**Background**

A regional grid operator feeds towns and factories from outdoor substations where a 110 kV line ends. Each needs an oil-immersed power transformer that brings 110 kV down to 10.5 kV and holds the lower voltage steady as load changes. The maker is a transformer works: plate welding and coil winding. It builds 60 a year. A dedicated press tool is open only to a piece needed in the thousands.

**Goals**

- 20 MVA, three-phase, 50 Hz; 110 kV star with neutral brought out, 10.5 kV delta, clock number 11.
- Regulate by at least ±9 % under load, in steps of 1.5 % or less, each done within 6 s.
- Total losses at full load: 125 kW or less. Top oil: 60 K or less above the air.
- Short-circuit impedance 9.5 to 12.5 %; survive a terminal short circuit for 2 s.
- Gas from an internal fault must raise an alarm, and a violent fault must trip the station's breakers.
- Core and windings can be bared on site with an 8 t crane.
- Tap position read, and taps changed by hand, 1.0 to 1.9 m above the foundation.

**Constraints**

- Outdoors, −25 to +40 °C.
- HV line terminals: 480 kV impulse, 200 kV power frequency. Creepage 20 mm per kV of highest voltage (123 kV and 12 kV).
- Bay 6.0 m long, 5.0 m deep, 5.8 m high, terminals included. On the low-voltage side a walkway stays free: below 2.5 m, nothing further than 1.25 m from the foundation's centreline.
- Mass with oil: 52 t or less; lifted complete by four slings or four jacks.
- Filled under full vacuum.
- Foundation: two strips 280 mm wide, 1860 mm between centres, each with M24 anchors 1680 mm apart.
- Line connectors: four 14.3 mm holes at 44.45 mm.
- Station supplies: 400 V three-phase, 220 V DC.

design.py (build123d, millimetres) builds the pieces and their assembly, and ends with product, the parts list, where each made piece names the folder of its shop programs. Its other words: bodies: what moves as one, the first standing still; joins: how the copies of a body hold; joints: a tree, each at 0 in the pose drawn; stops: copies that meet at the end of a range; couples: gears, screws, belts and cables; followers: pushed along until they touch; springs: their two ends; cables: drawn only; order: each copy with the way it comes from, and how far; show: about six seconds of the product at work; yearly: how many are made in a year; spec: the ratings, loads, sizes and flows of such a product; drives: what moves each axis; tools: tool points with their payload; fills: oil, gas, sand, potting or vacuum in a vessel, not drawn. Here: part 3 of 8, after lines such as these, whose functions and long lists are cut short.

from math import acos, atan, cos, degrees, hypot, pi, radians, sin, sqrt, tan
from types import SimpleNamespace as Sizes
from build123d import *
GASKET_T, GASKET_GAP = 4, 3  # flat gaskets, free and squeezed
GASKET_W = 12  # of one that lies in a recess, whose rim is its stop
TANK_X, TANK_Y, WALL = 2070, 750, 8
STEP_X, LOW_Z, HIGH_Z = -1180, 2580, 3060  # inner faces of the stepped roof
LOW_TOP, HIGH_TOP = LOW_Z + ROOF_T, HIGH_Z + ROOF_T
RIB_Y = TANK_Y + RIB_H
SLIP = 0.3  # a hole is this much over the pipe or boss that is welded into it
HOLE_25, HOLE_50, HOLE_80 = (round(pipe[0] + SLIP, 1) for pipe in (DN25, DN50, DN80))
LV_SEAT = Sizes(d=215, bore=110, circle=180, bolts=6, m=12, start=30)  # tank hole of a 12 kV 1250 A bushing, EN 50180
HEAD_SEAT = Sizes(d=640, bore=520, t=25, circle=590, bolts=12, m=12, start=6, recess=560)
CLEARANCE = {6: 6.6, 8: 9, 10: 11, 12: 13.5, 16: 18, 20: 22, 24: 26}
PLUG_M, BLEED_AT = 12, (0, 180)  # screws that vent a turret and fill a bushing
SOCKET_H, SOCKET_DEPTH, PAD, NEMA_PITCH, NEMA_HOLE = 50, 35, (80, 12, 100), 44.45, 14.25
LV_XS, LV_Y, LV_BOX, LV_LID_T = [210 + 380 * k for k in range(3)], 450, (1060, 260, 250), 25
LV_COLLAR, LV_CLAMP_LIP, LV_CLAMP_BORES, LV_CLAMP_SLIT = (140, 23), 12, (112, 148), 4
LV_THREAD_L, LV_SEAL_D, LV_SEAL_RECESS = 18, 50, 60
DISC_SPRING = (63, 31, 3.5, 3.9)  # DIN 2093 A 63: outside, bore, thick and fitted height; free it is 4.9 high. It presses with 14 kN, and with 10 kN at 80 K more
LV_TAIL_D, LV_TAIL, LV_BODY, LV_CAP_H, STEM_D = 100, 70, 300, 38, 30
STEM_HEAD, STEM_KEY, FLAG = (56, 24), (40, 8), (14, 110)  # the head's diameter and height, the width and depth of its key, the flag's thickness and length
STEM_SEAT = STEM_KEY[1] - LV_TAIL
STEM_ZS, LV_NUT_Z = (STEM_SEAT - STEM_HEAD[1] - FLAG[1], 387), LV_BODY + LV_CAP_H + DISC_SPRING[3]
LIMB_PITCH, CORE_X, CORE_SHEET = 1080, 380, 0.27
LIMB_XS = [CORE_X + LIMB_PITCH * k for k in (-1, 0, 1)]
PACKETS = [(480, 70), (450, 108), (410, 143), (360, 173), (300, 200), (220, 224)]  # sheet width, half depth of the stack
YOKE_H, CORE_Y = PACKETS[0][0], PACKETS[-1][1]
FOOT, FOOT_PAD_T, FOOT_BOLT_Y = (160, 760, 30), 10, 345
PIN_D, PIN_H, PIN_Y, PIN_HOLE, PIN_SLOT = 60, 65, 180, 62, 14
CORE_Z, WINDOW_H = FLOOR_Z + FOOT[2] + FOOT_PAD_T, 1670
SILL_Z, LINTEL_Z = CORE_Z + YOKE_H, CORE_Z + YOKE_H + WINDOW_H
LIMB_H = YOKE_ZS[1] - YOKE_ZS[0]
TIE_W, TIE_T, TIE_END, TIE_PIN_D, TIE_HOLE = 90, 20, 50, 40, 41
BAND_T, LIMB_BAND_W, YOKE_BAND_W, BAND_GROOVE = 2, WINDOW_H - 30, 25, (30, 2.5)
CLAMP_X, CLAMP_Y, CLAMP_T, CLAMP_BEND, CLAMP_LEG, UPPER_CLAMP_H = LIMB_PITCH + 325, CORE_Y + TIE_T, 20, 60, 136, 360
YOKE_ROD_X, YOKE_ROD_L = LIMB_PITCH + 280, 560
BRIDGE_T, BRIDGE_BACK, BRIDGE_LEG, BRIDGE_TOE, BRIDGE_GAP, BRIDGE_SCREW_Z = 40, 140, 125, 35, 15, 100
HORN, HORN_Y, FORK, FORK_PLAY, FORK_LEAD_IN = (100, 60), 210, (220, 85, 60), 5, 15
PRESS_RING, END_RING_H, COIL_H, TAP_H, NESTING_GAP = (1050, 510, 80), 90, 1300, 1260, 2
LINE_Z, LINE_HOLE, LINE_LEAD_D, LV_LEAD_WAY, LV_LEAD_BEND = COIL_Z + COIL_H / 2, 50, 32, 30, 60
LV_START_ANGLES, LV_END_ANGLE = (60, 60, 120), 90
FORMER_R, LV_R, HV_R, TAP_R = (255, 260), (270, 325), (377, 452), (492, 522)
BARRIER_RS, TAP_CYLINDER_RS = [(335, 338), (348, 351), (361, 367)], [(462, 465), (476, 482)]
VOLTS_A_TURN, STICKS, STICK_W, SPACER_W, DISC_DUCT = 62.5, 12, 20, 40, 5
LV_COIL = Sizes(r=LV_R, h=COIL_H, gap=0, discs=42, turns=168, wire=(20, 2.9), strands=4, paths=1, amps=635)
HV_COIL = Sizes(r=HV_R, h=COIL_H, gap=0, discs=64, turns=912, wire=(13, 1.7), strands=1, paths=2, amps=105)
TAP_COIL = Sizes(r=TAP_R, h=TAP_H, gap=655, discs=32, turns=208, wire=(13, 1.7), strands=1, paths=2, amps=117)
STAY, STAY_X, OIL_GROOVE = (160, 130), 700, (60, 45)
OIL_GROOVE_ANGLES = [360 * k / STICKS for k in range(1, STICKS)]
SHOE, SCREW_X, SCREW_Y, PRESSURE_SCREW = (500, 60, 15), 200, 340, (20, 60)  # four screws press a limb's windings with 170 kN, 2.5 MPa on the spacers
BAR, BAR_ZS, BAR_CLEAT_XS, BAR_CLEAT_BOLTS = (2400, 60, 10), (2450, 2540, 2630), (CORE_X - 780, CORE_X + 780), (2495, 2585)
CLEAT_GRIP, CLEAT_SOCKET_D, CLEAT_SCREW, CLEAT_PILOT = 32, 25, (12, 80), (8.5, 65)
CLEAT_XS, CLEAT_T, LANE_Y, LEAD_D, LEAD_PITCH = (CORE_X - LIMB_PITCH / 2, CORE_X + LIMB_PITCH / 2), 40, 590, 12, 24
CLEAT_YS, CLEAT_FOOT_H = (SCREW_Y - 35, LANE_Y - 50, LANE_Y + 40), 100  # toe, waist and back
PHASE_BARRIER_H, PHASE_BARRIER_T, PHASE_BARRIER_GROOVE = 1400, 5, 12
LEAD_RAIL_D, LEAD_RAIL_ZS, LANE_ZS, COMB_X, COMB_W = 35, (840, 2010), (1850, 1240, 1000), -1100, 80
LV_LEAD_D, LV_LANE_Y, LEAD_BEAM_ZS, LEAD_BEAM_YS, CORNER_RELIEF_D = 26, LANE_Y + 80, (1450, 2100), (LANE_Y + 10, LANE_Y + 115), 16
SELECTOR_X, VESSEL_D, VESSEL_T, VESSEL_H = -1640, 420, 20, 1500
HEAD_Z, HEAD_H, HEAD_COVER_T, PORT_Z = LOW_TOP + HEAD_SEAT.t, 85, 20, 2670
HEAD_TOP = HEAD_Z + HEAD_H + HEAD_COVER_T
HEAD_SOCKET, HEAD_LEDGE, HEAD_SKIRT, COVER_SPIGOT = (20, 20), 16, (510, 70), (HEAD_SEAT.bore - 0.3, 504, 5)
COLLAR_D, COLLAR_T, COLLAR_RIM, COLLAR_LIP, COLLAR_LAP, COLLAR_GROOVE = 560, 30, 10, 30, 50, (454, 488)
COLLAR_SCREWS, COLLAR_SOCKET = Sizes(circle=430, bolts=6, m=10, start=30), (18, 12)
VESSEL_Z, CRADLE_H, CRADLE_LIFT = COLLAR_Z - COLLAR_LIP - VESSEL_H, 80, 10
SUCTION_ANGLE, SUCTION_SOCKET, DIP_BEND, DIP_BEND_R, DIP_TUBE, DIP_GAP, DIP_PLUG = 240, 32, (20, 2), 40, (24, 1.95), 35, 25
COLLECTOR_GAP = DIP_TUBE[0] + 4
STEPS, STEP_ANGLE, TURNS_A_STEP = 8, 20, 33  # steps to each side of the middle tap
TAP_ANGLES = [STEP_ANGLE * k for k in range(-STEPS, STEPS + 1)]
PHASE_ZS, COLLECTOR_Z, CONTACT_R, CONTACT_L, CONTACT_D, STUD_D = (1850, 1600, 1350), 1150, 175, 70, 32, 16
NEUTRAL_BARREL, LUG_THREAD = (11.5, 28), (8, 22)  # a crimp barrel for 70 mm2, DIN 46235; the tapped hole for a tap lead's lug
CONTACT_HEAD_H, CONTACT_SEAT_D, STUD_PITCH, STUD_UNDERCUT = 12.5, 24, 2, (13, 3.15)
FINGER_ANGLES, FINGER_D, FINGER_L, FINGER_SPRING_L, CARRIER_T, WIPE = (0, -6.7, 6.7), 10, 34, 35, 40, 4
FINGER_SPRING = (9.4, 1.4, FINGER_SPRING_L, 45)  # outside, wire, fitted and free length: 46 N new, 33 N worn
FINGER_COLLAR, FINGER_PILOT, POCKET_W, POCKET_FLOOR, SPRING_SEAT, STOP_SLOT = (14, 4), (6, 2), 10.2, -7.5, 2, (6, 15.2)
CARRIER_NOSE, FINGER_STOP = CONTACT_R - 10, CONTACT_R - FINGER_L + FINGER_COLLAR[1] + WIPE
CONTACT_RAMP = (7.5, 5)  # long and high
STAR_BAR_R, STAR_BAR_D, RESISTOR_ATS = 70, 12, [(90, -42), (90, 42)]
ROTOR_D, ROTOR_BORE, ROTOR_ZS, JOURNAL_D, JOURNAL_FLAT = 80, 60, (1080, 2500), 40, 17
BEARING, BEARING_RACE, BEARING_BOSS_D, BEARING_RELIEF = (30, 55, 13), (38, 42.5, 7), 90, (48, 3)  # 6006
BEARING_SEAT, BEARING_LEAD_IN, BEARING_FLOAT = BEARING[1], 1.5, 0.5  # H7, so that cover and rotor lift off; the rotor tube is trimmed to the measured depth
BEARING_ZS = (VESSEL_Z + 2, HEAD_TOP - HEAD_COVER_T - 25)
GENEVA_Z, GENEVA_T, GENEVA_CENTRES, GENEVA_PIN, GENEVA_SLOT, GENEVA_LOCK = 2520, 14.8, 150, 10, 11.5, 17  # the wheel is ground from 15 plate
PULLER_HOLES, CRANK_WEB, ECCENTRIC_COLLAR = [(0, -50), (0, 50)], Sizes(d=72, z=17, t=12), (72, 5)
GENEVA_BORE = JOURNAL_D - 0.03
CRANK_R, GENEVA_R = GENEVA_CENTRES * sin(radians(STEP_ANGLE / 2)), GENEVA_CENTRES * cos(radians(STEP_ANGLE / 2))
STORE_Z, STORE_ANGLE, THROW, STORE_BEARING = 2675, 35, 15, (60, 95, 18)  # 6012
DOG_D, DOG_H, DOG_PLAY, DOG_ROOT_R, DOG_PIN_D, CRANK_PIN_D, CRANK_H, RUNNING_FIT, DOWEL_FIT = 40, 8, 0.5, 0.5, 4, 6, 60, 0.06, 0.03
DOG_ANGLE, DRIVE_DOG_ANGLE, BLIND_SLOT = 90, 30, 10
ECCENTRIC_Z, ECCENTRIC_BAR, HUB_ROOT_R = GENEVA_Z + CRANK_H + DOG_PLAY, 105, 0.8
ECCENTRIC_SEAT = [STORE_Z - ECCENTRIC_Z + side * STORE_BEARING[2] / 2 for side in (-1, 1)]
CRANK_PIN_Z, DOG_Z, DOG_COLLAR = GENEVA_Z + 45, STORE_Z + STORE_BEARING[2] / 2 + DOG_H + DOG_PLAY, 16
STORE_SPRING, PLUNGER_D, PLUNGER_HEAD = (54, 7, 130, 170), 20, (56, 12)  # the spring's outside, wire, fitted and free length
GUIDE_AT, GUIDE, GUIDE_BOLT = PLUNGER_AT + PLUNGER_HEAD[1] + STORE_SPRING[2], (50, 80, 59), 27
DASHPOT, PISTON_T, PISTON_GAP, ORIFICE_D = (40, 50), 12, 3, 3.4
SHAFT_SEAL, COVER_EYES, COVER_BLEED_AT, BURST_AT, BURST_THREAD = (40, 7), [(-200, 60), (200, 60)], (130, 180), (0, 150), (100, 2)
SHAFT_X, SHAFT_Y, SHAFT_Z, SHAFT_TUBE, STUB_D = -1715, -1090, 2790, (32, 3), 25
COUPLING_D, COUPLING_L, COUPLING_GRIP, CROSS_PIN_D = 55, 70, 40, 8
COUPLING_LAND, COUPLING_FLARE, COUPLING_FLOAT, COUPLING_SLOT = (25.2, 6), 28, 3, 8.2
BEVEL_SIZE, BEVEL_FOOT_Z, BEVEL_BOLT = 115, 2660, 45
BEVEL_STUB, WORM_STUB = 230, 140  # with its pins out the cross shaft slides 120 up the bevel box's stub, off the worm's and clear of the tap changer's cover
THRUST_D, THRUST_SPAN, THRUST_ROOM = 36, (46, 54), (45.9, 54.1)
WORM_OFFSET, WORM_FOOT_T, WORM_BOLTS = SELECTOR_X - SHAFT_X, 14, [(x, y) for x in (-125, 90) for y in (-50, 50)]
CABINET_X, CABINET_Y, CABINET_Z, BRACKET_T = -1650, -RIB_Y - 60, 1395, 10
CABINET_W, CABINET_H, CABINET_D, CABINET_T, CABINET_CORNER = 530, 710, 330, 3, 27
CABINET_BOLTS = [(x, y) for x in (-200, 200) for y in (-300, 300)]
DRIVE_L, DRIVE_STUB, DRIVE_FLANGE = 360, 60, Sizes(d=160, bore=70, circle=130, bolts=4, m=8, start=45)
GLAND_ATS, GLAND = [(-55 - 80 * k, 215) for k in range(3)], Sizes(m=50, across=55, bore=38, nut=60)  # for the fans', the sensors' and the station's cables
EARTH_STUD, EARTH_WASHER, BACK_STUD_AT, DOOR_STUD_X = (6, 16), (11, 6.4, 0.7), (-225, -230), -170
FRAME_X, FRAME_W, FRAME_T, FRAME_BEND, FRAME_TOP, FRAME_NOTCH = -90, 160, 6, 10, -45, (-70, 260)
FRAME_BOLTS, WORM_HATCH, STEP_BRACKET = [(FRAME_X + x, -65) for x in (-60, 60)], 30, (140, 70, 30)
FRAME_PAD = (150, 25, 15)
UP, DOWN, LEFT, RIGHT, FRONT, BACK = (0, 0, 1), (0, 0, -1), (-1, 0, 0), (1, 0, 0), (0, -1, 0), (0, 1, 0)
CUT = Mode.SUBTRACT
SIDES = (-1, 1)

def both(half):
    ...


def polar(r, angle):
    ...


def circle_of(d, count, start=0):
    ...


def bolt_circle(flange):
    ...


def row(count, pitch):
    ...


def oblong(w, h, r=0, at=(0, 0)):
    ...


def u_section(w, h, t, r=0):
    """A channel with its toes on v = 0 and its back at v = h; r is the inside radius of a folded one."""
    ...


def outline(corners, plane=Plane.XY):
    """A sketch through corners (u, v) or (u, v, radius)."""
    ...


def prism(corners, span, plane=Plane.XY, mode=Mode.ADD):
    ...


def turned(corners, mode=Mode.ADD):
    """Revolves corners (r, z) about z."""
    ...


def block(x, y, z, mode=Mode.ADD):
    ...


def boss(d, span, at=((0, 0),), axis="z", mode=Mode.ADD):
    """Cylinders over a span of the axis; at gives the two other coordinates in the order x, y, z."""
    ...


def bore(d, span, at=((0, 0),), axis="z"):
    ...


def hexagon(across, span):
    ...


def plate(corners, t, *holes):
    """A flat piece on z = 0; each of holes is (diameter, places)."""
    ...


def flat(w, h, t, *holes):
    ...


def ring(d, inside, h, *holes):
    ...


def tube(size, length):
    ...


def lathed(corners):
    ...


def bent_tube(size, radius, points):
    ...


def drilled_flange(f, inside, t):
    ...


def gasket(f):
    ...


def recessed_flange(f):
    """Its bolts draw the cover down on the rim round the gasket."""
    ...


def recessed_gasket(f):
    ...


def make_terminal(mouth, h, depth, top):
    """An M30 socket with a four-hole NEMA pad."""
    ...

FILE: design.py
def make_lv_flange():
    """One of two halves: its lip draws the porcelain's collar down on the gasket until its heel stands on the lid"""
    (lip, heel), r, h, span = (d / 2 for d in LV_CLAMP_BORES), LV_SEAT.d / 2, LV_COLLAR[1], both(LV_SEAT.d)
    with BuildPart() as part:
        turned([(heel, -GASKET_GAP), (r, -GASKET_GAP), (r, h + LV_CLAMP_LIP), (lip, h + LV_CLAMP_LIP), (lip, h), (heel, h)])
        bore(CLEARANCE[LV_SEAT.m], span, bolt_circle(LV_SEAT))
        block(span, (span[0], LV_CLAMP_SLIT / 2), span, CUT)
    return part.part


def make_lv_seal():
    """Stretched over the stem's plain shank, in the cap's recess"""
    return ring(LV_SEAL_D, STEM_D - 1, GASKET_T)


def make_lv_stem():
    """One piece from the flag that takes the riser's lug (two NEMA holes) to the outer thread; the flats of its head lie in the porcelain's slot"""
    (low, high), r, head = STEM_ZS, STEM_D / 2, STEM_HEAD[0] / 2
    with BuildPart() as part:
        turned([(0, low), (head, low), (head, STEM_SEAT), (r, STEM_SEAT, 0.8), (r, high - 1.5), (r - 1.5, high), (0, high)])
        for side in SIDES:
            block(both(head), (side * STEM_KEY[0] / 2, side * head), (low, STEM_SEAT), CUT)
            block(both(head), (side * FLAG[0] / 2, side * head), (low, low + FLAG[1]), CUT)
        bore(NEMA_HOLE, both(head), [(0, low + 45 + z) for z in row(2, NEMA_PITCH)], "y")
    return part.part


def make_lv_cap():
    """Slides on the stem; the disc spring holds its rim down on the porcelain, round the seal."""
    r, recess, top = STEM_D / 2 + 0.25, LV_SEAL_RECESS / 2, DISC_SPRING[0] / 2 + 1.5
    return lathed([(r, GASKET_GAP), (recess, GASKET_GAP), (recess, 0), (42, 0), (42, 12), (top, 24), (top, LV_CAP_H), (r, LV_CAP_H)])


def make_disc_spring():
    d, inside, t, h = DISC_SPRING
    return lathed([(d / 2 - 1, 0), (d / 2, 0), (d / 2, t), (inside / 2 + 1, h), (inside / 2, h), (inside / 2, h - t)])


def make_lv_terminal():
    """It is jammed against the stem's nut."""
    return make_terminal(STEM_D, SOCKET_H, SOCKET_DEPTH, SOCKET_H + PAD[2])


# ---------------------------------------------------------------- core and windings

def stacked(sheet):
    """Packets of sheets, stepped to a near-round section; sheet(a) is the outline for a half width a."""
    with BuildPart() as part:
        for width, half in PACKETS:
            prism(sheet(width / 2), both(half))
    return part.part


def make_yoke():
    """Mitred at its ends and notched for the middle limb; +y faces the windows."""
    p = LIMB_PITCH
    return stacked(lambda a: [(-p - a, -a), (p + a, -a), (p - a, a), (a, a), (0, 0), (-a, a), (a - p, a)])


def make_outer_limb():
    return stacked(lambda a: [(-a, -a), (a, a), (a, LIMB_H - a), (-a, LIMB_H + a)])


def make_middle_limb():
    return stacked(lambda a: [(0, 0), (a, a), (a, LIMB_H - a), (0, LIMB_H), (-a, LIMB_H - a), (-a, a)])


def band(quarter, width):
    """Resin tape, wound taut over the corners of a section and cured."""
    half = quarter + [(-x, y) for x, y in reversed(quarter)]
    section = outline(half + [(-x, -y) for x, y in half])
    with BuildPart() as part:
        with BuildSketch():
            offset(section, BAND_T)
            add(section, mode=CUT)
        extrude(amount=width)
    return part.part


def make_limb_band():
    return band([(width / 2, half) for width, half in PACKETS] + [(TIE_W / 2, CLAMP_Y)], LIMB_BAND_W)


def make_yoke_band():
    return band([(width / 2, half) for width, half in PACKETS], YOKE_BAND_W)


def make_tie_plate():
    """Carries 85 kN from pin to pin; its epoxy coat insulates it from the limb."""
    return flat(TIE_W, LIMB_H + 2 * TIE_END, TIE_T, (TIE_HOLE, [(0, y) for y in both((LIMB_H + TIE_PIN_D - TIE_HOLE) / 2)]))


def make_tie_pin():
    """Is welded into a clamp and enters a tie plate."""
    r, tip = TIE_PIN_D / 2, 2 - CLAMP_T - TIE_T
    return lathed([(0, tip), (r - 2, tip), (r, tip + 2), (r, 10), (0, 10)])


def make_yoke_insulation():
    """Notched for the tie plates and grooved for the yoke's bands."""
    half = PACKETS[-1][0] / 2
    with BuildPart() as part:
        block(both(LIMB_PITCH + half), both(half), both(TIE_T / 2))
        for x in row(3, LIMB_PITCH):
            prism(oblong(TIE_W + 10, 2 * (half + TIE_END + 5), 12, (x, half)), both(TIE_T / 2), mode=CUT)
        for x in both(LIMB_PITCH / 2):
            prism(oblong(BAND_GROOVE[0], 2 * half, at=(x, 0)), (TIE_T / 2 - BAND_GROOVE[1], TIE_T / 2), mode=CUT)
    return part.part


def clamp_holes(height):
    """For the tie pins and the yoke rods, at the yoke's middle."""
    bore(TIE_PIN_D + SLIP, (0, CLAMP_T), [(x - CORE_X, height) for x in LIMB_XS], "y")
    bore(CLEARANCE[24], (0, CLAMP_T), [(x, height) for x in both(YOKE_ROD_X)], "y")


def make_lower_clamp(leg=CLAMP_LEG):
    """A folded channel that stands on the feet and carries the windings."""
    h, t, r = YOKE_H + FOOT_PAD_T, CLAMP_T, CLAMP_BEND
    with BuildPart() as part:
        prism([(leg, 0), (leg, t), (t, t, r), (t, h - t, r), (leg, h - t), (leg, h), (0, h, r + t), (0, 0, r + t)], both(CLAMP_X), Plane.YZ)
        clamp_holes(h - YOKE_H / 2)
        bore(CLEARANCE[20], (0, t), [(x - CORE_X, FOOT_BOLT_Y - CLAMP_Y) for x in LIMB_XS])
        bore(CLEARANCE[12], (h - t, h), [(x - CORE_X, SCREW_Y - CLAMP_Y) for x in CLEAT_XS])
    return part.part


def make_upper_clamp(leg=CLAMP_LEG):
    """A folded angle; the pressure screws run in its leg."""
    h, t, r = UPPER_CLAMP_H, CLAMP_T, CLAMP_BEND
    with BuildPart() as part:
        prism([(leg, 0), (leg, t), (t, t, r), (t, h), (0, h), (0, 0, r + t)], both(CLAMP_X), Plane.YZ)
        clamp_holes(YOKE_H / 2)
        bore(PRESSURE_SCREW[0], (0, t), [(x - CORE_X + u, SCREW_Y - CLAMP_Y) for x in LIMB_XS for u in both(SCREW_X)])
        bore(CLEARANCE[12], (0, t), [(x - CORE_X, SCREW_Y - CLAMP_Y) for x in CLEAT_XS])
        bore(12, (0, t), [(x - CORE_X, z - LINTEL_Z) for x in BAR_CLEAT_XS for z in BAR_CLEAT_BOLTS], "y")
        bore(45, (0, t), [(x, h - 55) for x in both(LIMB_PITCH + 190)], "y")  # for the slings
    return part.part


def make_yoke_bridge():
    """Straddles the top yoke over a limb; the screws in its toes keep the upper clamps from twisting under the windings' pressure."""
    inside, soffit, low, high = CLAMP_Y + CLAMP_T + BRIDGE_GAP, YOKE_H + 10, BRIDGE_SCREW_Z - 30, BRIDGE_SCREW_Z + 30
    top, (left, right) = soffit + BRIDGE_BACK, (HORN_Y + y for y in both(HORN[0] / 2))
    half = [(CLAMP_Y - 10, soffit, 100), (CLAMP_Y - 10, UPPER_CLAMP_H), (inside, UPPER_CLAMP_H, 10), (inside, low), (inside + BRIDGE_TOE, low), (inside + BRIDGE_TOE, high),
            (inside + BRIDGE_LEG, soffit), (inside + BRIDGE_LEG, top, 100)]
    horn = [(right, top, 5), (right, top + HORN[1], 10), (left, top + HORN[1], 10), (left, top, 5)]
    with BuildPart() as part:
        prism(half + horn + [(-y, *rest) for y, *rest in reversed(half)], both(BRIDGE_T / 2))
        bore(PRESSURE_SCREW[0], both(inside + BRIDGE_TOE), [(BRIDGE_SCREW_Z, 0)], "x")
    return part.part


def make_stay_fork():
    """Hangs under the roof; as the bell comes down it takes a bridge's horn, and holds the core upright."""
    (w, h, t), a, root = FORK, HORN[0] / 2 + FORK_PLAY, HORN[1] - FORK[1]
    half = [(a, root, 5), (a, FORK_LEAD_IN - h), (a + FORK_LEAD_IN, -h), (w / 2, -h, 20), (w / 2, 0)]
    return plate(half + [(-y, *rest) for y, *rest in reversed(half)], t)


def make_core_foot():
    """One locating pin finds the hole of an outer foot, the other the slot of the opposite one."""
    with BuildPart() as part:
        add(flat(*FOOT, (20, [(0, y) for y in both(FOOT_BOLT_Y)]), (PIN_HOLE, [(0, PIN_Y)])))
        with BuildSketch():
            with Locations((0, -PIN_Y)):
                SlotCenterToCenter(PIN_SLOT, PIN_HOLE)
        extrude(amount=FOOT[2], mode=CUT)
    return part.part


def make_foot_pad():
    return flat(FOOT[0], 2 * PACKETS[2][1], FOOT_PAD_T)


def make_yoke_stay():
    """Braces the top yoke against the roof for transport; it is trimmed to the measured gap."""
    return flat(*STAY, HIGH_Z - LINTEL_Z - YOKE_H)


def make_press_ring():
    """Four flats in its bore key the windings to the banded limb."""
    with BuildPart() as part:
        add(ring(*PRESS_RING))
        for side in SIDES:
            block((side * (YOKE_H / 2 + BAND_T + 0.5), side * PRESS_RING[1] / 2), both(100), (0, PRESS_RING[2]))
            block(both(100), (side * (CLAMP_Y + BAND_T + 0.5), side * PRESS_RING[1] / 2), (0, PRESS_RING[2]))
    return part.part


def make_end_ring():
    """Its radial grooves let oil in and out; the LV lead turns in a slot and leaves along its back, with 60 of board between it and the HV winding."""
    lead = sum(LV_R) / 2
    with BuildPart() as part:
        add(ring(*PRESS_RING[:2], END_RING_H))
        with BuildSketch():
            with Locations((lead + LV_LEAD_BEND / 2, 0)):
                SlotCenterToCenter(LV_LEAD_BEND, LV_LEAD_WAY)
        extrude(amount=END_RING_H, mode=CUT)
        with Locations(*[Rot(0, 0, angle) for angle in OIL_GROOVE_ANGLES]):
            block((200, PRESS_RING[0]), both(OIL_GROOVE[0] / 2), (END_RING_H - OIL_GROOVE[1], END_RING_H), CUT)
        block((lead, PRESS_RING[0]), both(LV_LEAD_WAY / 2), (0, LV_LEAD_WAY), CUT)
    return part.part


def disc_winding(coil):
    inner, outer, pitch = *coil.r, (coil.h - coil.gap + DISC_DUCT) / coil.discs
    with BuildPart() as part:
        with BuildSketch():
            with PolarLocations((inner + outer) / 2, STICKS, 180 / STICKS):
                Rectangle(outer - inner - 2, SPACER_W)
        extrude(amount=coil.h)
        with BuildSketch(Plane.XZ):
            with Locations(*[(inner, k * pitch + coil.gap * (k >= coil.discs / 2)) for k in range(coil.discs)]):
                Rectangle(outer - inner, pitch - DISC_DUCT, align=Align.MIN)
        revolve(axis=Axis.Z)
    return part.part


def duct_cylinder(walls, sticks):
    """Pressboard cylinders; the sticks that are bonded to them keep the upright oil ducts open."""
    with BuildPart() as part:
        with BuildSketch():
            for inner, outer in reversed(walls):
                Circle(outer)
                Circle(inner, mode=CUT)
            with PolarLocations(sum(sticks) / 2, STICKS, 180 / STICKS):
                Rectangle(sticks[1] - sticks[0] + 2, STICK_W)
            Circle(sticks[1], mode=Mode.INTERSECT)
            Circle(sticks[0], mode=CUT)
        extrude(amount=COIL_H)
    return part.part


def make_winding_former():
    return duct_cylinder([FORMER_R], (FORMER_R[0], LV_R[0]))


def make_lv_winding():
    return disc_winding(LV_COIL)


def make_barrier_cylinder():
    return duct_cylinder(BARRIER_RS, (LV_R[1] + NESTING_GAP, HV_R[0]))


def make_hv_winding():
    return disc_winding(HV_COIL)


def make_tap_winding():
    return disc_winding(TAP_COIL)


def make_tap_cylinder():
    """The tap winding is wound between its two collars; the line lead leaves by the hole between that winding's halves."""
    collar = (COIL_H - TAP_H) / 2
    with BuildPart() as part:
        add(duct_cylinder(TAP_CYLINDER_RS, (HV_R[1] + NESTING_GAP, TAP_R[0])))
        with Locations((0, 0, 0), (0, 0, COIL_H - collar)):
            add(ring(2 * TAP_R[1], sum(TAP_CYLINDER_RS[-1]), collar))
        bore(LINE_HOLE, (-TAP_R[1], 0), [(0, COIL_H / 2)], "y")
    return part.part


def make_pressure_shoe():
    return plate(oblong(*SHOE[:2], 20), SHOE[2])


def lead_holes():
    """A lane for each tap lead, between the two rails."""
    bore(LEAD_D + 2, both(CLEAT_T), [(LANE_Y, z - SILL_Z + dz) for z in LANE_ZS for dz in row(STEPS + 1, LEAD_PITCH)])
    bore(LEAD_RAIL_D, both(CLEAT_T), [(LANE_Y, z - SILL_Z) for z in LEAD_RAIL_ZS])


def make_lead_cleat():
    """Stands between the clamps and carries the tap leads; a groove in its waist holds the phase barrier."""
    (toe, waist, back), low, high = CLEAT_YS, CLEAT_FOOT_H, WINDOW_H - CLEAT_FOOT_H
    with BuildPart() as part:
        prism([(toe, 0), (back, 0, 60), (back, WINDOW_H, 60), (toe, WINDOW_H), (toe, high), (waist, high, 30), (waist, low, 30), (toe, low)], both(CLEAT_T / 2))
        lead_holes()
        for span in ((0, CLEAT_PILOT[1]), (WINDOW_H - CLEAT_PILOT[1], WINDOW_H)):
            bore(CLEAT_PILOT[0], span, [(SCREW_Y, 0)], "y")
        with BuildSketch(Plane.YZ.offset(waist)):
            with Locations((WINDOW_H / 2, 0)):
                SlotCenterToCenter(PHASE_BARRIER_H, PHASE_BARRIER_T)
        extrude(amount=PHASE_BARRIER_GROOVE, mode=CUT)
    return part.part


def make_phase_barrier():
    return plate(oblong(2 * (CLEAT_YS[1] + PHASE_BARRIER_GROOVE - 1), PHASE_BARRIER_H, 5), PHASE_BARRIER_T)


def make_lead_rail():
    """Runs through both cleats of a side, from the comb to beyond the last phase's line lead."""
    return ring(LEAD_RAIL_D, 0, LIMB_XS[2] - COMB_X + 3 * CLEAT_T)


def lv_start_xs():
    return [x + LV_LANE_Y / tan(radians(angle)) for x, angle in zip(LIMB_XS, LV_START_ANGLES)]


def make_lead_beam():
    """Housed over both rear cleats; the LV start leads rise through it, so that no free span passes 700 and a fault's 150 N/m bend them with 20 MPa at most."""
    xs, (near, far) = lv_start_xs(), LEAD_BEAM_YS
    with BuildPart() as part:
        prism(oblong(xs[-1] - xs[0] + 100, far - near, 15, ((xs[0] + xs[-1]) / 2, (near + far) / 2)), both(CLEAT_T / 2))
        bore(LV_LEAD_D + 2, both(CLEAT_T), [(x, LV_LANE_Y) for x in xs])
        for x in CLEAT_XS:
            block((x - CLEAT_T / 2, x + CLEAT_T / 2), (near, CLEAT_YS[2]), both(CLEAT_T), CUT)
            bore(CORNER_RELIEF_D, both(CLEAT_T), [(x + u, CLEAT_YS[2]) for u in both(CLEAT_T / 2)])
    return part.part


def make_lead_comb():
    """Braces the tap leads where they turn toward the tap changer."""
    low, high = (z - SILL_Z for z in LEAD_RAIL_ZS)
    with BuildPart() as part:
        prism(oblong(COMB_W, high - low + COMB_W, 20, (LANE_Y, (low + high) / 2)), both(CLEAT_T / 2))
        lead_holes()
    return part.part


def make_bar_cleat():
    """Its heel is eased to clear the clamp's bend."""
    reach = LV_Y - CLAMP_Y - CLAMP_T
    with BuildPart() as part:
        prism([(0, -115), (5, -135), (reach + 34, -135), (reach + 34, 135), (0, 135)], both(CLEAT_T / 2))
        with BuildSketch():
            with Locations(*[(reach, z - BAR_ZS[1]) for z in BAR_ZS]):
                SlotCenterToCenter(BAR[1], BAR[2], rotation=90)
        extrude(amount=CLEAT_T, both=True, mode=CUT)
        bore(CLEARANCE[12], (0, CLEAT_GRIP), [(z - BAR_ZS[1], 0) for z in BAR_CLEAT_BOLTS], "x")
        bore(CLEAT_SOCKET_D, (CLEAT_GRIP, reach + 34), [(z - BAR_ZS[1], 0) for z in BAR_CLEAT_BOLTS], "x")
    return part.part


def make_delta_bar():
    return flat(*BAR)


HEAD_SCREWS = circle_of(HEAD_SEAT.circle, 4, HEAD_SEAT.start + 180 / HEAD_SEAT.bolts)  # keep the tank sealed while the tap changer's cover is off


def make_selector_seat():
    with BuildPart() as part:
        add(recessed_flange(HEAD_SEAT))
        bore(HEAD_SEAT.m, (0, HEAD_SEAT.t), HEAD_SCREWS)
    return part.part


def make_selector_gasket():
    return recessed_gasket(HEAD_SEAT)


# ---------------------------------------------------------------- tap changer

VESSEL_R = VESSEL_D / 2 - VESSEL_T  # inside
STUD_R = STUD_D / 2 - 0.05  # leaves room for epoxy
SPRING_R = CONTACT_R - FINGER_L - FINGER_SPRING_L
CONTACT_SEAT = [(d / 2, VESSEL_R - CONTACT_R - 1 + (CONTACT_SEAT_D - d) / 2) for d in (CONTACT_SEAT_D, STUD_D)]  # a cone of 90 degrees, measured from the contact's face
DIP_X = DIP_TUBE[0] / 2 + 0.05 - VESSEL_R  # between the first tap and the last, where no contact passes
DIP_LINE = [*((*polar(r, SUCTION_ANGLE), 0) for r in (HEAD_SEAT.d / 2 - 35, VESSEL_R + 30)), (DIP_X, 0, 0), (DIP_X, 0, VESSEL_Z + VESSEL_H - DIP_PLUG - PORT_Z)]


def selector_head_contours():
    """Outside and inside, upward from the skirt that enters the vessel's collar."""
    r, skirt, low, room = HEAD_SEAT.d / 2, HEAD_SKIRT[0] / 2 - 0.1, -HEAD_SKIRT[1], HEAD_SEAT.bore / 2
    return ([(skirt - 3, low), (skirt, low + 3), (skirt, 0), (r, 0), (r, HEAD_H)],
            [(VESSEL_R, low), (VESSEL_R, HEAD_LEDGE), (room, HEAD_LEDGE), (room, HEAD_H - GASKET_GAP), (HEAD_SEAT.recess / 2, HEAD_H - GASKET_GAP), (HEAD_SEAT.recess / 2, HEAD_H)])


def make_selector_head():
    r, (outside, inside), port = HEAD_SEAT.d / 2, selector_head_contours(), [(0, PORT_Z - HEAD_Z)]
    with BuildPart() as part:
        turned(outside + inside[::-1])
        bore(CLEARANCE[12], (0, HEAD_H), bolt_circle(HEAD_SEAT) + HEAD_SCREWS)
        bore(HEAD_SOCKET[0], (HEAD_H - HEAD_SOCKET[1], HEAD_H), HEAD_SCREWS)
        bore(CLEARANCE[COLLAR_SCREWS.m], (-HEAD_SKIRT[1], HEAD_LEDGE), bolt_circle(COLLAR_SCREWS))
        bore(COLLAR_SOCKET[0], (HEAD_LEDGE - COLLAR_SOCKET[1], HEAD_LEDGE), bolt_circle(COLLAR_SCREWS))
        bore(HOLE_25, (-r - 1, 0), port, "x")
        with Locations(Rot(0, 0, SUCTION_ANGLE)):
            bore(HOLE_25, (r - SUCTION_SOCKET, r + 1), port, "x")
            bore(DIP_BEND[0] + 0.25, (0, r), port, "x")
    return part.part


def vessel_collar_contours():
    r, hub, lap, rim, low = COLLAR_D / 2, VESSEL_D / 2 + 15, VESSEL_D / 2 + 0.1, HEAD_SKIRT[0] / 2, -COLLAR_LIP - COLLAR_LAP
    return ([(hub, low), (hub, -COLLAR_T), (r, -COLLAR_T), (r, COLLAR_RIM)], [(lap, low), (lap, -COLLAR_LIP), (VESSEL_R, -COLLAR_LIP), (VESSEL_R, 0), (rim, 0), (rim, COLLAR_RIM)])


def make_vessel_collar():
    """Rests on the cradle while the leads are connected and the bell goes on or off; the head's screws then draw it up."""
    outside, inside = vessel_collar_contours()
    with BuildPart() as part:
        turned(outside + inside[::-1])
        with Locations((0, 0, -GASKET_GAP)):
            add(ring(*COLLAR_GROOVE[::-1], GASKET_GAP), mode=CUT)
        bore(COLLAR_SCREWS.m, (-22, 0), bolt_circle(COLLAR_SCREWS))
    return part.part


def make_collar_gasket():
    return ring(COLLAR_GROOVE[1], COLLAR_GROOVE[1] - 2 * GASKET_W, GASKET_T)


def make_cradle_arm():
    """Is welded to the end of an upper clamp, so that the tap changer's vessel stays with the windings."""
    length = CORE_X - CLAMP_X - SELECTOR_X + 150
    return plate([(0, 0), (0, -CRADLE_H), (length, -CRADLE_H, 30), (length, 0)], CLAMP_T)


def make_dip_bend():
    """From the suction port over the head's ledge; it plugs into the dip tube."""
    return bent_tube(DIP_BEND, DIP_BEND_R, DIP_LINE)


def make_dip_tube():
    """Draws the switching oil from the vessel's floor."""
    return tube(DIP_TUBE, VESSEL_H - DIP_GAP)


def bearing_seat(mouth, way):
    """From its lead-in to its shoulder, up (1) or down (-1)."""
    r = BEARING_SEAT / 2
    return [(r + BEARING_LEAD_IN, mouth), (r, mouth + way * BEARING_LEAD_IN), (r, mouth + way * BEARING[2])]

def make_selector_cover():
    """Its spigot centres it in the head; its seat leaves the rotor's upper bearing room to float."""
    seat = BEARING_ZS[1] - HEAD_TOP + HEAD_COVER_T + BEARING_FLOAT
    with BuildPart() as part:
        add(drilled_flange(HEAD_SEAT, 0, HEAD_COVER_T))
        with Locations((0, 0, -COVER_SPIGOT[2])):
            add(ring(*COVER_SPIGOT))
        bore(BURST_THREAD[0], (0, HEAD_COVER_T), [BURST_AT])
        bore(PLUG_M, (0, HEAD_COVER_T), [COVER_BLEED_AT])
        boss(BEARING_BOSS_D, (seat, 0))
        turned([(0, seat), *bearing_seat(seat, 1), (0, seat + BEARING[2])], CUT)
        bore(BEARING_RELIEF[0], (seat, seat + BEARING[2] + BEARING_RELIEF[1]))
        bore(STUB_D + 1, (0, HEAD_COVER_T), [(0, -GENEVA_CENTRES)])
        bore(SHAFT_SEAL[0], (HEAD_COVER_T - SHAFT_SEAL[1], HEAD_COVER_T), [(0, -GENEVA_CENTRES)])
        bore(8, (3, HEAD_COVER_T), COVER_EYES)
        bore(10, (4, HEAD_COVER_T), [(x, y - GENEVA_CENTRES) for x, y in WORM_BOLTS])
        with Locations(Location((0, -GENEVA_CENTRES), STORE_ANGLE)):
            bore(10, (0, HEAD_COVER_T - 4), [(GUIDE_AT + GUIDE[0] / 2, y) for y in both(GUIDE_BOLT)])
    return part.part


def make_bursting_disc():
    """A foil in a screwed holder; it opens the tap changer's compartment if an arc stands in it."""
    r, way = BURST_THREAD[0] / 2, 40
    with BuildPart() as part:
        turned([(way, -18), (r, -18), (r, 0), (r + 14, 0), (r + 14, 14), (way, 14), (way, 8), (0, 8), (0, 7), (way, 7)])
        bore(8, (6, 14), circle_of(2 * r + 6, 4))
    return part.part


def make_shaft_seal():
    """DIN 3760; its lip keeps the tap changer's oil from the worm gear."""
    r, lip, h = SHAFT_SEAL[0] / 2, STUB_D / 2 - 0.3, SHAFT_SEAL[1]
    return lathed([(r, 0), (r, h), (lip + 2, h), (lip, 2), (lip + 1, 0.5), (lip + 2.5, 0.5), (lip + 3.5, h - 2), (r - 2, h - 2), (r - 2, 0)])


def make_eye_bolt():
    """DIN 580 M8; two of them lift the tap changer's cover with its gear"""
    with BuildPart() as part:
        turned([(0, -13), (4, -13), (4, 0), (10, 0), (10, 3), (6, 6), (0, 6)])
        with Locations((0, 0, 18.5)):
            Torus(14, 4, rotation=(90, 0, 0))
    return part.part


def make_selector_vessel():
    """Tapped for the fixed contacts, and countersunk inside for their seats."""
    hole = lathed([(0, CONTACT_SEAT[0][1]), *CONTACT_SEAT, (STUD_D / 2, CONTACT_L), (0, CONTACT_L)])
    with BuildPart() as part:
        add(tube((VESSEL_D, VESSEL_T), VESSEL_H), rotation=(0, 0, 180))
        with Locations(*[Plane((*polar(CONTACT_R, a), z - VESSEL_Z), UP, (*polar(1, a), 0)) for z in PHASE_ZS for a in TAP_ANGLES]):
            add(hole, mode=CUT)
        bore(STUD_D, (CONTACT_R, VESSEL_D), [(0, COLLECTOR_Z - VESSEL_Z)], "x")
    return part.part


def make_vessel_bottom():
    seat = BEARING_ZS[0] - VESSEL_Z
    top, relief, floor = seat + BEARING[2], BEARING_RELIEF[0] / 2, seat - BEARING_RELIEF[1]
    return lathed([(0, -20), (VESSEL_D / 2, -20), (VESSEL_D / 2, 0), (VESSEL_R - 0.1, 0), (VESSEL_R - 0.1, top), *bearing_seat(top, -1), (relief, seat), (relief, floor), (0, floor)])


def make_fixed_contact():
    """A contact bolt with a ramp round its hexagon head. It is screwed onto a cone seat in the vessel's wall with thread sealant, and its lead's lug is bolted to its end: both undo."""
    flat_r, corner, undercut = CONTACT_D / 2 - CONTACT_RAMP[0], CONTACT_D / 2 + 3, ring(CONTACT_SEAT_D, *STUD_UNDERCUT)
    with BuildPart() as part:
        hexagon(CONTACT_D, (0, CONTACT_L))
        turned([(0, 0), (flat_r, 0), (corner, (corner - flat_r) * CONTACT_RAMP[1] / CONTACT_RAMP[0]), (corner, CONTACT_HEAD_H), (CONTACT_SEAT_D / 2, CONTACT_HEAD_H), *CONTACT_SEAT,
                (STUD_D / 2, CONTACT_L), (0, CONTACT_L)], Mode.INTERSECT)
        with Locations((0, 0, CONTACT_SEAT[1][1])):
            add(undercut, mode=CUT)
        bore(LUG_THREAD[0], (CONTACT_L - LUG_THREAD[1], CONTACT_L))
    return part.part


def make_collector_ring():
    """Its ramp presses the contacts back as the rotor is lowered; it is open where the dip tube passes."""
    outside, half = VESSEL_R - 0.05, 15
    with BuildPart() as part:
        turned([(CONTACT_R, -half), (outside, -half), (outside, half), (CONTACT_R + CONTACT_RAMP[1], half), (CONTACT_R, half - CONTACT_RAMP[0])])
        bore(10, (CONTACT_R + 5, VESSEL_D), axis="x")
        block((-VESSEL_D, 0), both(COLLECTOR_GAP / 2), both(half), CUT)
    return part.part


def make_neutral_stud():
    """Its lead is crimped in cold, which spares the epoxy."""
    barrel, floor = NEUTRAL_BARREL[0] / 2, CONTACT_L - NEUTRAL_BARREL[1]
    return lathed([(0, 6), (4.5, 6), (5.02, 7), (5.02, VESSEL_R - CONTACT_R), (STUD_R, VESSEL_R - CONTACT_R), (STUD_R, CONTACT_L), (barrel, CONTACT_L), (barrel, floor), (0, floor)])


def make_rotor_tube():
    return ring(ROTOR_D, ROTOR_BORE, ROTOR_ZS[1] - ROTOR_ZS[0])


def make_journal(upper):
    """From the rotor tube's end outward: spigot, collar, shank and bearing seat; the upper has a flat for the Geneva wheel."""
    shoulder = BEARING_ZS[1] - ROTOR_ZS[1] if upper else ROTOR_ZS[0] - BEARING_ZS[0] - BEARING[2]
    collar, end, spigot = GENEVA_Z - ROTOR_ZS[1], shoulder + BEARING[2], ROTOR_BORE / 2 - 0.05
    with BuildPart() as part:
        turned([(0, -60), (spigot, -60), (spigot, 0), (ROTOR_D / 2, 0), (ROTOR_D / 2, collar), (JOURNAL_D / 2, collar), (JOURNAL_D / 2, shoulder - 4),
                (BEARING[0] / 2 + 3, shoulder), (BEARING[0] / 2, shoulder), (BEARING[0] / 2, end - 1), (BEARING[0] / 2 - 1, end), (0, end)])
        if upper:
            block((JOURNAL_FLAT, JOURNAL_D), both(JOURNAL_D), (collar, shoulder), CUT)
    return part.part


def make_lower_journal():
    return make_journal(upper=False)


def make_upper_journal():
    return make_journal(upper=True)


def make_bearing_ring(inner):
    shoulder, pitch, ball = BEARING_RACE
    with BuildPart() as part:
        add(ring(shoulder, BEARING[0], BEARING[2]) if inner else ring(BEARING[1], shoulder, BEARING[2]))
        with Locations((0, 0, BEARING[2] / 2)):
            Torus(pitch / 2, ball / 2, mode=CUT if inner else Mode.ADD)
    return part.part


def make_contact_carrier():
    """Guides the main contact between two transition contacts, and carries their resistors. Each contact is laid into an open pocket and slid forward; its spring is snapped in behind it."""
    back, r = SPRING_R + SPRING_SEAT, STOP_SLOT[0] / 2
    with BuildPart() as part:
        prism([(-60, -62, 50), (120, -62, 20), (CARRIER_NOSE, -30, 5), (CARRIER_NOSE, 30, 5), (120, 62, 20), (-60, 62, 50)], both(CARRIER_T / 2))
        bore(ROTOR_D + 0.1, both(CARRIER_T))
        bore(STAR_BAR_D + 0.1, both(CARRIER_T), [(STAR_BAR_R, 0)])
        bore(8, (0, CARRIER_T), RESISTOR_ATS)
        with Locations(*[Rot(0, 0, a) for a in FINGER_ANGLES]):
            bore(FINGER_D, (SPRING_R, CONTACT_R), axis="x")
        for angle in FINGER_ANGLES:
            plane = Plane.XY.rotated((0, 0, angle))
            prism(oblong(FINGER_STOP - back, POCKET_W, r, ((FINGER_STOP + back) / 2, 0)), (POCKET_FLOOR, CARRIER_T), plane, CUT)
            prism(oblong(*STOP_SLOT, r, (FINGER_STOP - r, 0)), (POCKET_FLOOR, CARRIER_T), plane, CUT)
    return part.part


def make_moving_contact():
    """Its collar has two flats, and stops on the pocket's end only between two fixed contacts; its pilot holds the spring."""
    r, (collar, t), (pilot, length) = FINGER_D / 2 - 0.03, FINGER_COLLAR, FINGER_PILOT
    with BuildPart() as part:
        turned([(0, -length), (pilot / 2, -length), (pilot / 2, 0), (collar / 2, 0), (collar / 2, t), (r, t), (r, FINGER_L, 4), (0, FINGER_L)])
        block(both(FINGER_D / 2), both(collar), (-length, FINGER_L), Mode.INTERSECT)
    return part.part


def make_contact_spring():
    return tube(FINGER_SPRING[:2], FINGER_SPRING_L)


def make_transition_resistor():
    return lathed([(0, -15), (4, -15), (4, 0), (17, 0), (17, 10), (15, 10), (15, 110), (17, 110), (17, 120), (0, 120)])


def make_star_bar():
    return ring(STAR_BAR_D, 0, PHASE_ZS[0] - COLLECTOR_Z + CARRIER_T + 130)


def make_geneva_wheel():
    """A slot for each step, a blind one past each end, and a locking hollow for each position; the crank stands toward -y."""
    slots = [(a + STEP_ANGLE / 2, GENEVA_CENTRES - CRANK_R - 1) for a in TAP_ANGLES[:-1]] + [(a, GENEVA_R - BLIND_SLOT) for a in both(TAP_ANGLES[-1] + STEP_ANGLE / 2)]
    with BuildPart() as part:
        with BuildSketch():
            Circle(GENEVA_R)
            with Locations(*[Rot(0, 0, a - 90) * Pos(root + 25, 0) for a, root in slots]):
                SlotCenterToCenter(50, GENEVA_SLOT, mode=CUT)
            with Locations(*[polar(GENEVA_CENTRES, a - 90) for a in TAP_ANGLES]):
                Circle(GENEVA_LOCK + 0.9, mode=CUT)
        extrude(amount=GENEVA_T)
        with BuildSketch():
            Circle(GENEVA_BORE / 2)
            with Locations((JOURNAL_FLAT + 10, 0)):
                Rectangle(20, JOURNAL_D, mode=CUT)
        extrude(amount=GENEVA_T, mode=CUT)
        bore(8, (0, GENEVA_T), PULLER_HOLES)
    return part.part


def dog(angle, root, way, width=DOG_ANGLE):
    """Cuts a hub's end away, up or down from the root, but for a sector, which has its middle at the angle."""
    around = [(0, 0)] + [polar(DOG_D, a) for a in (width / 2, 100, 180, -100, -width / 2)]
    with BuildPart(mode=Mode.PRIVATE) as waste:
        prism(around, sorted((root, root + way * DOG_H)))
        fillet(waste.faces().sort_by(Axis.Z)[min(way, 0)].edges(), DOG_ROOT_R)
    add(waste.part, rotation=(0, 0, angle), mode=CUT)


def make_geneva_crank():
    """Hub, round web and locking segment; it runs free on the worm's shaft, and its pin points away from the wheel between steps."""
    web, back, rim, top = CRANK_WEB.z, CRANK_WEB.z + CRANK_WEB.t, CRANK_WEB.d / 2, CRANK_H + DOG_H
    relief = lathed([(0, 0), (GENEVA_R + 1, 0), (GENEVA_R + 1, web, DOG_ROOT_R), (0, web)])
    with BuildPart() as part:
        turned([(0, 0), (GENEVA_LOCK, 0), (GENEVA_LOCK, web, HUB_ROOT_R), (rim, web), (rim, back), (DOG_D / 2, back, HUB_ROOT_R), (DOG_D / 2, top),
                (STUB_D / 2, top), (STUB_D / 2, back - 2, HUB_ROOT_R), (0, back - 2)])
        with Locations((0, -GENEVA_CENTRES)):
            add(relief, mode=CUT)
        dog(STORE_ANGLE, CRANK_H, 1)
        bore(GENEVA_PIN - DOWEL_FIT, (web, back), [(0, -CRANK_R)])
        bore(CRANK_PIN_D - DOWEL_FIT, both(30), [(STUB_D / 2, CRANK_PIN_Z - GENEVA_Z)], "x")
    return part.part


def eccentric_blank():
    (seat, top), inside, hub, rim = ECCENTRIC_SEAT, STUB_D / 2, DOG_D / 2, ECCENTRIC_BAR / 2
    collar = seat - ECCENTRIC_COLLAR[1]
    return lathed([(inside, 0), (hub, 0), (hub, collar, HUB_ROOT_R), (rim, collar), (rim, top), (hub, top, HUB_ROOT_R), (hub, top + DOG_H), (inside, top + DOG_H)])


def make_eccentric():
    """From the crank's hub upward; its bearing stands at the near dead centre."""
    (seat, top), (d, t), r = ECCENTRIC_SEAT, ECCENTRIC_COLLAR, STORE_BEARING[0] / 2
    waste = lathed([(d / 2, seat - t), (ECCENTRIC_BAR, seat - t), (ECCENTRIC_BAR, top), (r, top), (r, seat, DOG_ROOT_R), (d / 2, seat)])
    with BuildPart() as part:
        add(eccentric_blank())
        with Locations(polar(-THROW, STORE_ANGLE)):
            add(waste, mode=CUT)
        dog(STORE_ANGLE + 180, DOG_H, -1)
        dog(STORE_ANGLE + 180, top, 1)
    return part.part


def make_eccentric_bearing():
    inside, d, width = STORE_BEARING
    return lathed(oblong((d - inside) / 2, width, 1.1, ((d + inside) / 4, width / 2)))


def make_drive_dog():
    with BuildPart() as part:
        boss(DOG_D, (-DOG_H, DOG_COLLAR))
        dog(STORE_ANGLE, 0, -1, DRIVE_DOG_ANGLE)
        bore(STUB_D, (-DOG_H, DOG_COLLAR))
        bore(DOG_PIN_D - DOWEL_FIT, both(DOG_D), [(0, DOG_COLLAR / 2)], "x")
    return part.part


def make_plunger(grinding_stock=0):
    """Its head bears on the eccentric's bearing and centres the spring."""
    (d, t), r, pilot = PLUNGER_HEAD, (PLUNGER_D - RUNNING_FIT) / 2 + grinding_stock, STORE_SPRING[0] / 2 - STORE_SPRING[1] - 1
    end = t + STORE_SPRING[2] + GUIDE[0] + PISTON_GAP
    with BuildPart() as part:
        turned([(0, 0), (d / 2 - 1, 0), (d / 2, 1), (d / 2, t), (pilot, t, 0.8), (pilot, t + 15), (r, t + 25), (r, end - 1), (r - 1, end), (0, end)])
        bore(8, (end - 20, end))
    return part.part


def make_dashpot_piston():
    """Centres itself in its bore before its screw is tightened."""
    return ring(DASHPOT[0] - 0.1, CLEARANCE[8], PISTON_T)


def make_store_spring():
    return tube(STORE_SPRING[:2], STORE_SPRING[2])


def make_plunger_guide():
    """Hangs under the cover and takes the spring's thrust; in its far end the piston drives oil out through an orifice."""
    length, z = GUIDE[0] + DASHPOT[1], STORE_Z - HEAD_TOP + HEAD_COVER_T
    with BuildPart() as part:
        block((0, length), both(GUIDE[1] / 2), (-GUIDE[2], 0))
        bore(PLUNGER_D, (0, GUIDE[0]), [(0, z)], "x")
        bore(DASHPOT[0], (GUIDE[0], length), [(0, z)], "x")
        bore(ORIFICE_D, (0, GUIDE[1]), [(GUIDE[0] + PISTON_GAP, z)], "y")
        bore(CLEARANCE[10], (-GUIDE[2], 0), [(GUIDE[0] / 2, y) for y in both(GUIDE_BOLT)])
    return part.part


# ---------------------------------------------------------------- drive shafts and cabinet

def make_worm_case():
    """About the output's axis, on the tap changer's cover."""
    z = SHAFT_Z - HEAD_TOP
    with BuildPart() as part:
        prism(oblong(245, 130, 15, (-17.5, 0)), (0, WORM_FOOT_T))
        boss(150, (0, z + 35))
        boss(70, both(80), [(-WORM_OFFSET, z)], "y")
        bore(126, (z - 15, z + 15))
        bore(STUB_D, (0, z))
        bore(STUB_D + 0.1, (-80, 62), [(-WORM_OFFSET, z)], "y")
        bore(THRUST_D + 0.2, [-y for y in THRUST_ROOM], [(-WORM_OFFSET, z)], "y")
        bore(CLEARANCE[10], (0, WORM_FOOT_T), WORM_BOLTS)
    return part.part


def make_worm_output():
    with BuildPart() as part:
        boss(2 * WORM_OFFSET - STUB_D - 0.4, both(14))
        boss(STUB_D - RUNNING_FIT, (CRANK_PIN_Z - 15 - SHAFT_Z, 0))
        turned(oblong(CRANK_PIN_D + 0.2, CRANK_PIN_D + 0.1, at=(STUB_D / 2, CRANK_PIN_Z - SHAFT_Z)), CUT)  # the crank hangs on a pin in this groove
        bore(DOG_PIN_D, both(STUB_D), [(0, DOG_Z + DOG_COLLAR / 2 - SHAFT_Z)], "x")
    return part.part


def stub_shaft(start, end):
    """A gear box's shaft along z, drilled for the coupling's pin."""
    boss(STUB_D, (start, end))
    bore(CROSS_PIN_D, both(STUB_D), [(0, end - COUPLING_GRIP / 2)], "x")


def worm_grooves(r, z):
    for at in row(4, 6):
        turned([(r - 2, z + at), (r + 1, z + at - 2), (r + 1, z + at + 2)], CUT)


def make_worm_input():
    with BuildPart() as part:
        stub_shaft(-60, WORM_STUB)
        boss(THRUST_D, THRUST_SPAN)
        worm_grooves(STUB_D / 2, 0)
    return part.part


def make_bevel_case():
    """About the point where its shafts meet."""
    a, foot = BEVEL_SIZE / 2, BEVEL_FOOT_Z - SHAFT_Z
    with BuildPart() as part:
        Box(BEVEL_SIZE, BEVEL_SIZE, BEVEL_SIZE)
        fillet(part.edges(), 10)
        boss(76, (foot, 0))
        prism(oblong(130, 120, 12), (foot, foot + 12))
        boss(76, both(a + 10), axis="y")
        bore(44, (-a - 10, -a - 2), axis="y")
        Box(84, 84, 84, mode=CUT)
        bore(STUB_D + 0.1, (foot, 0))
        bore(STUB_D + 0.1, (0, a + 10), axis="y")
        bore(THRUST_D + 0.2, [-z for z in THRUST_ROOM])
        bore(THRUST_D + 0.2, THRUST_ROOM, axis="y")
        bore(CLEARANCE[10], (foot, foot + 12), [c[:2] for c in oblong(2 * BEVEL_BOLT, 2 * BEVEL_BOLT)])
    return part.part


def make_bevel_shaft(length):
    with BuildPart() as part:
        turned([(0, 22), (21, 22), (35, 36), (35, 41), (0, 41)])
        stub_shaft(30, length)
        boss(THRUST_D, THRUST_SPAN)
    return part.part


def make_bevel_bracket():
    """A channel on its toes, along z from its free end."""
    h, nose = BEVEL_FOOT_Z - LOW_TOP, 65
    with BuildPart() as part:
        prism(u_section(160, h, BRACKET_T, 16), (-nose, -SHAFT_Y - TANK_Y - 25))
        bore(40, (0, h), axis="y")
        block(both(20), (0, h), (-nose, 0), CUT)
        bore(10, (h - BRACKET_T, h), [c[:2] for c in oblong(2 * BEVEL_BOLT, 2 * BEVEL_BOLT)], "y")
    return part.part


def make_coupling():
    """Rocks almost 2 degrees on a short land, and the shaft's pin slides in its slots: the gear boxes need not stand in line."""
    r, socket, pin, floor, flare = COUPLING_D / 2, SHAFT_TUBE[0] / 2, COUPLING_GRIP / 2, COUPLING_GRIP + 5, COUPLING_FLARE / 2
    land = [(COUPLING_LAND[0] / 2, pin - z) for z in both(COUPLING_LAND[1] / 2)]
    with BuildPart() as part:
        turned([(flare, 0), (r, 0), (r, floor), (socket + 5, COUPLING_L), (socket, COUPLING_L), (socket, floor), (flare, floor), *land])
        with BuildSketch(Plane.YZ):
            with Locations((0, pin)):
                SlotCenterToCenter(2 * COUPLING_FLOAT, COUPLING_SLOT, rotation=90)
        extrude(amount=r, both=True, mode=CUT)
    return part.part


def make_drive_tube(gap):
    """Spans the gap between two shaft ends, and slides over one of them to come off; it is welded into its couplings at the gap that the tank has."""
    return tube(SHAFT_TUBE, gap - 10)


def make_upright_shaft():
    return make_drive_tube(SHAFT_Z - BEVEL_STUB - DRIVE_Z - DRIVE_STUB)


def make_cross_shaft():
    return make_drive_tube(-GENEVA_CENTRES - WORM_STUB - SHAFT_Y - BEVEL_STUB)


def make_cabinet_bracket():
    h = -CABINET_Y - RIB_Y
    with BuildPart() as part:
        prism(u_section(80, h, BRACKET_T), both(230))
        bore(10, (h - BRACKET_T, h), [(0, x) for x in both(CABINET_BOLTS[-1][0])], "y")
    return part.part


def make_cabinet_back():
    """Gland holes for M50."""
    return plate(oblong(CABINET_W, CABINET_H, CABINET_CORNER), CABINET_T, (CLEARANCE[10], CABINET_BOLTS), (GLAND.m + 0.3, GLAND_ATS), (CLEARANCE[6], FRAME_BOLTS),
                 (EARTH_STUD[0], [BACK_STUD_AT]))


def make_frame_pad():
    """Lies behind the cabinet's back; its blind holes take the control gear's screws"""
    w, h, t = FRAME_PAD
    with BuildPart() as part:
        block(both(w / 2), both(h / 2), (-t, 0))
        bore(6, (4 - t, 0), [(x - FRAME_X, 0) for x, _ in FRAME_BOLTS])
    return part.part


def make_drive_gasket():
    return gasket(DRIVE_FLANGE)
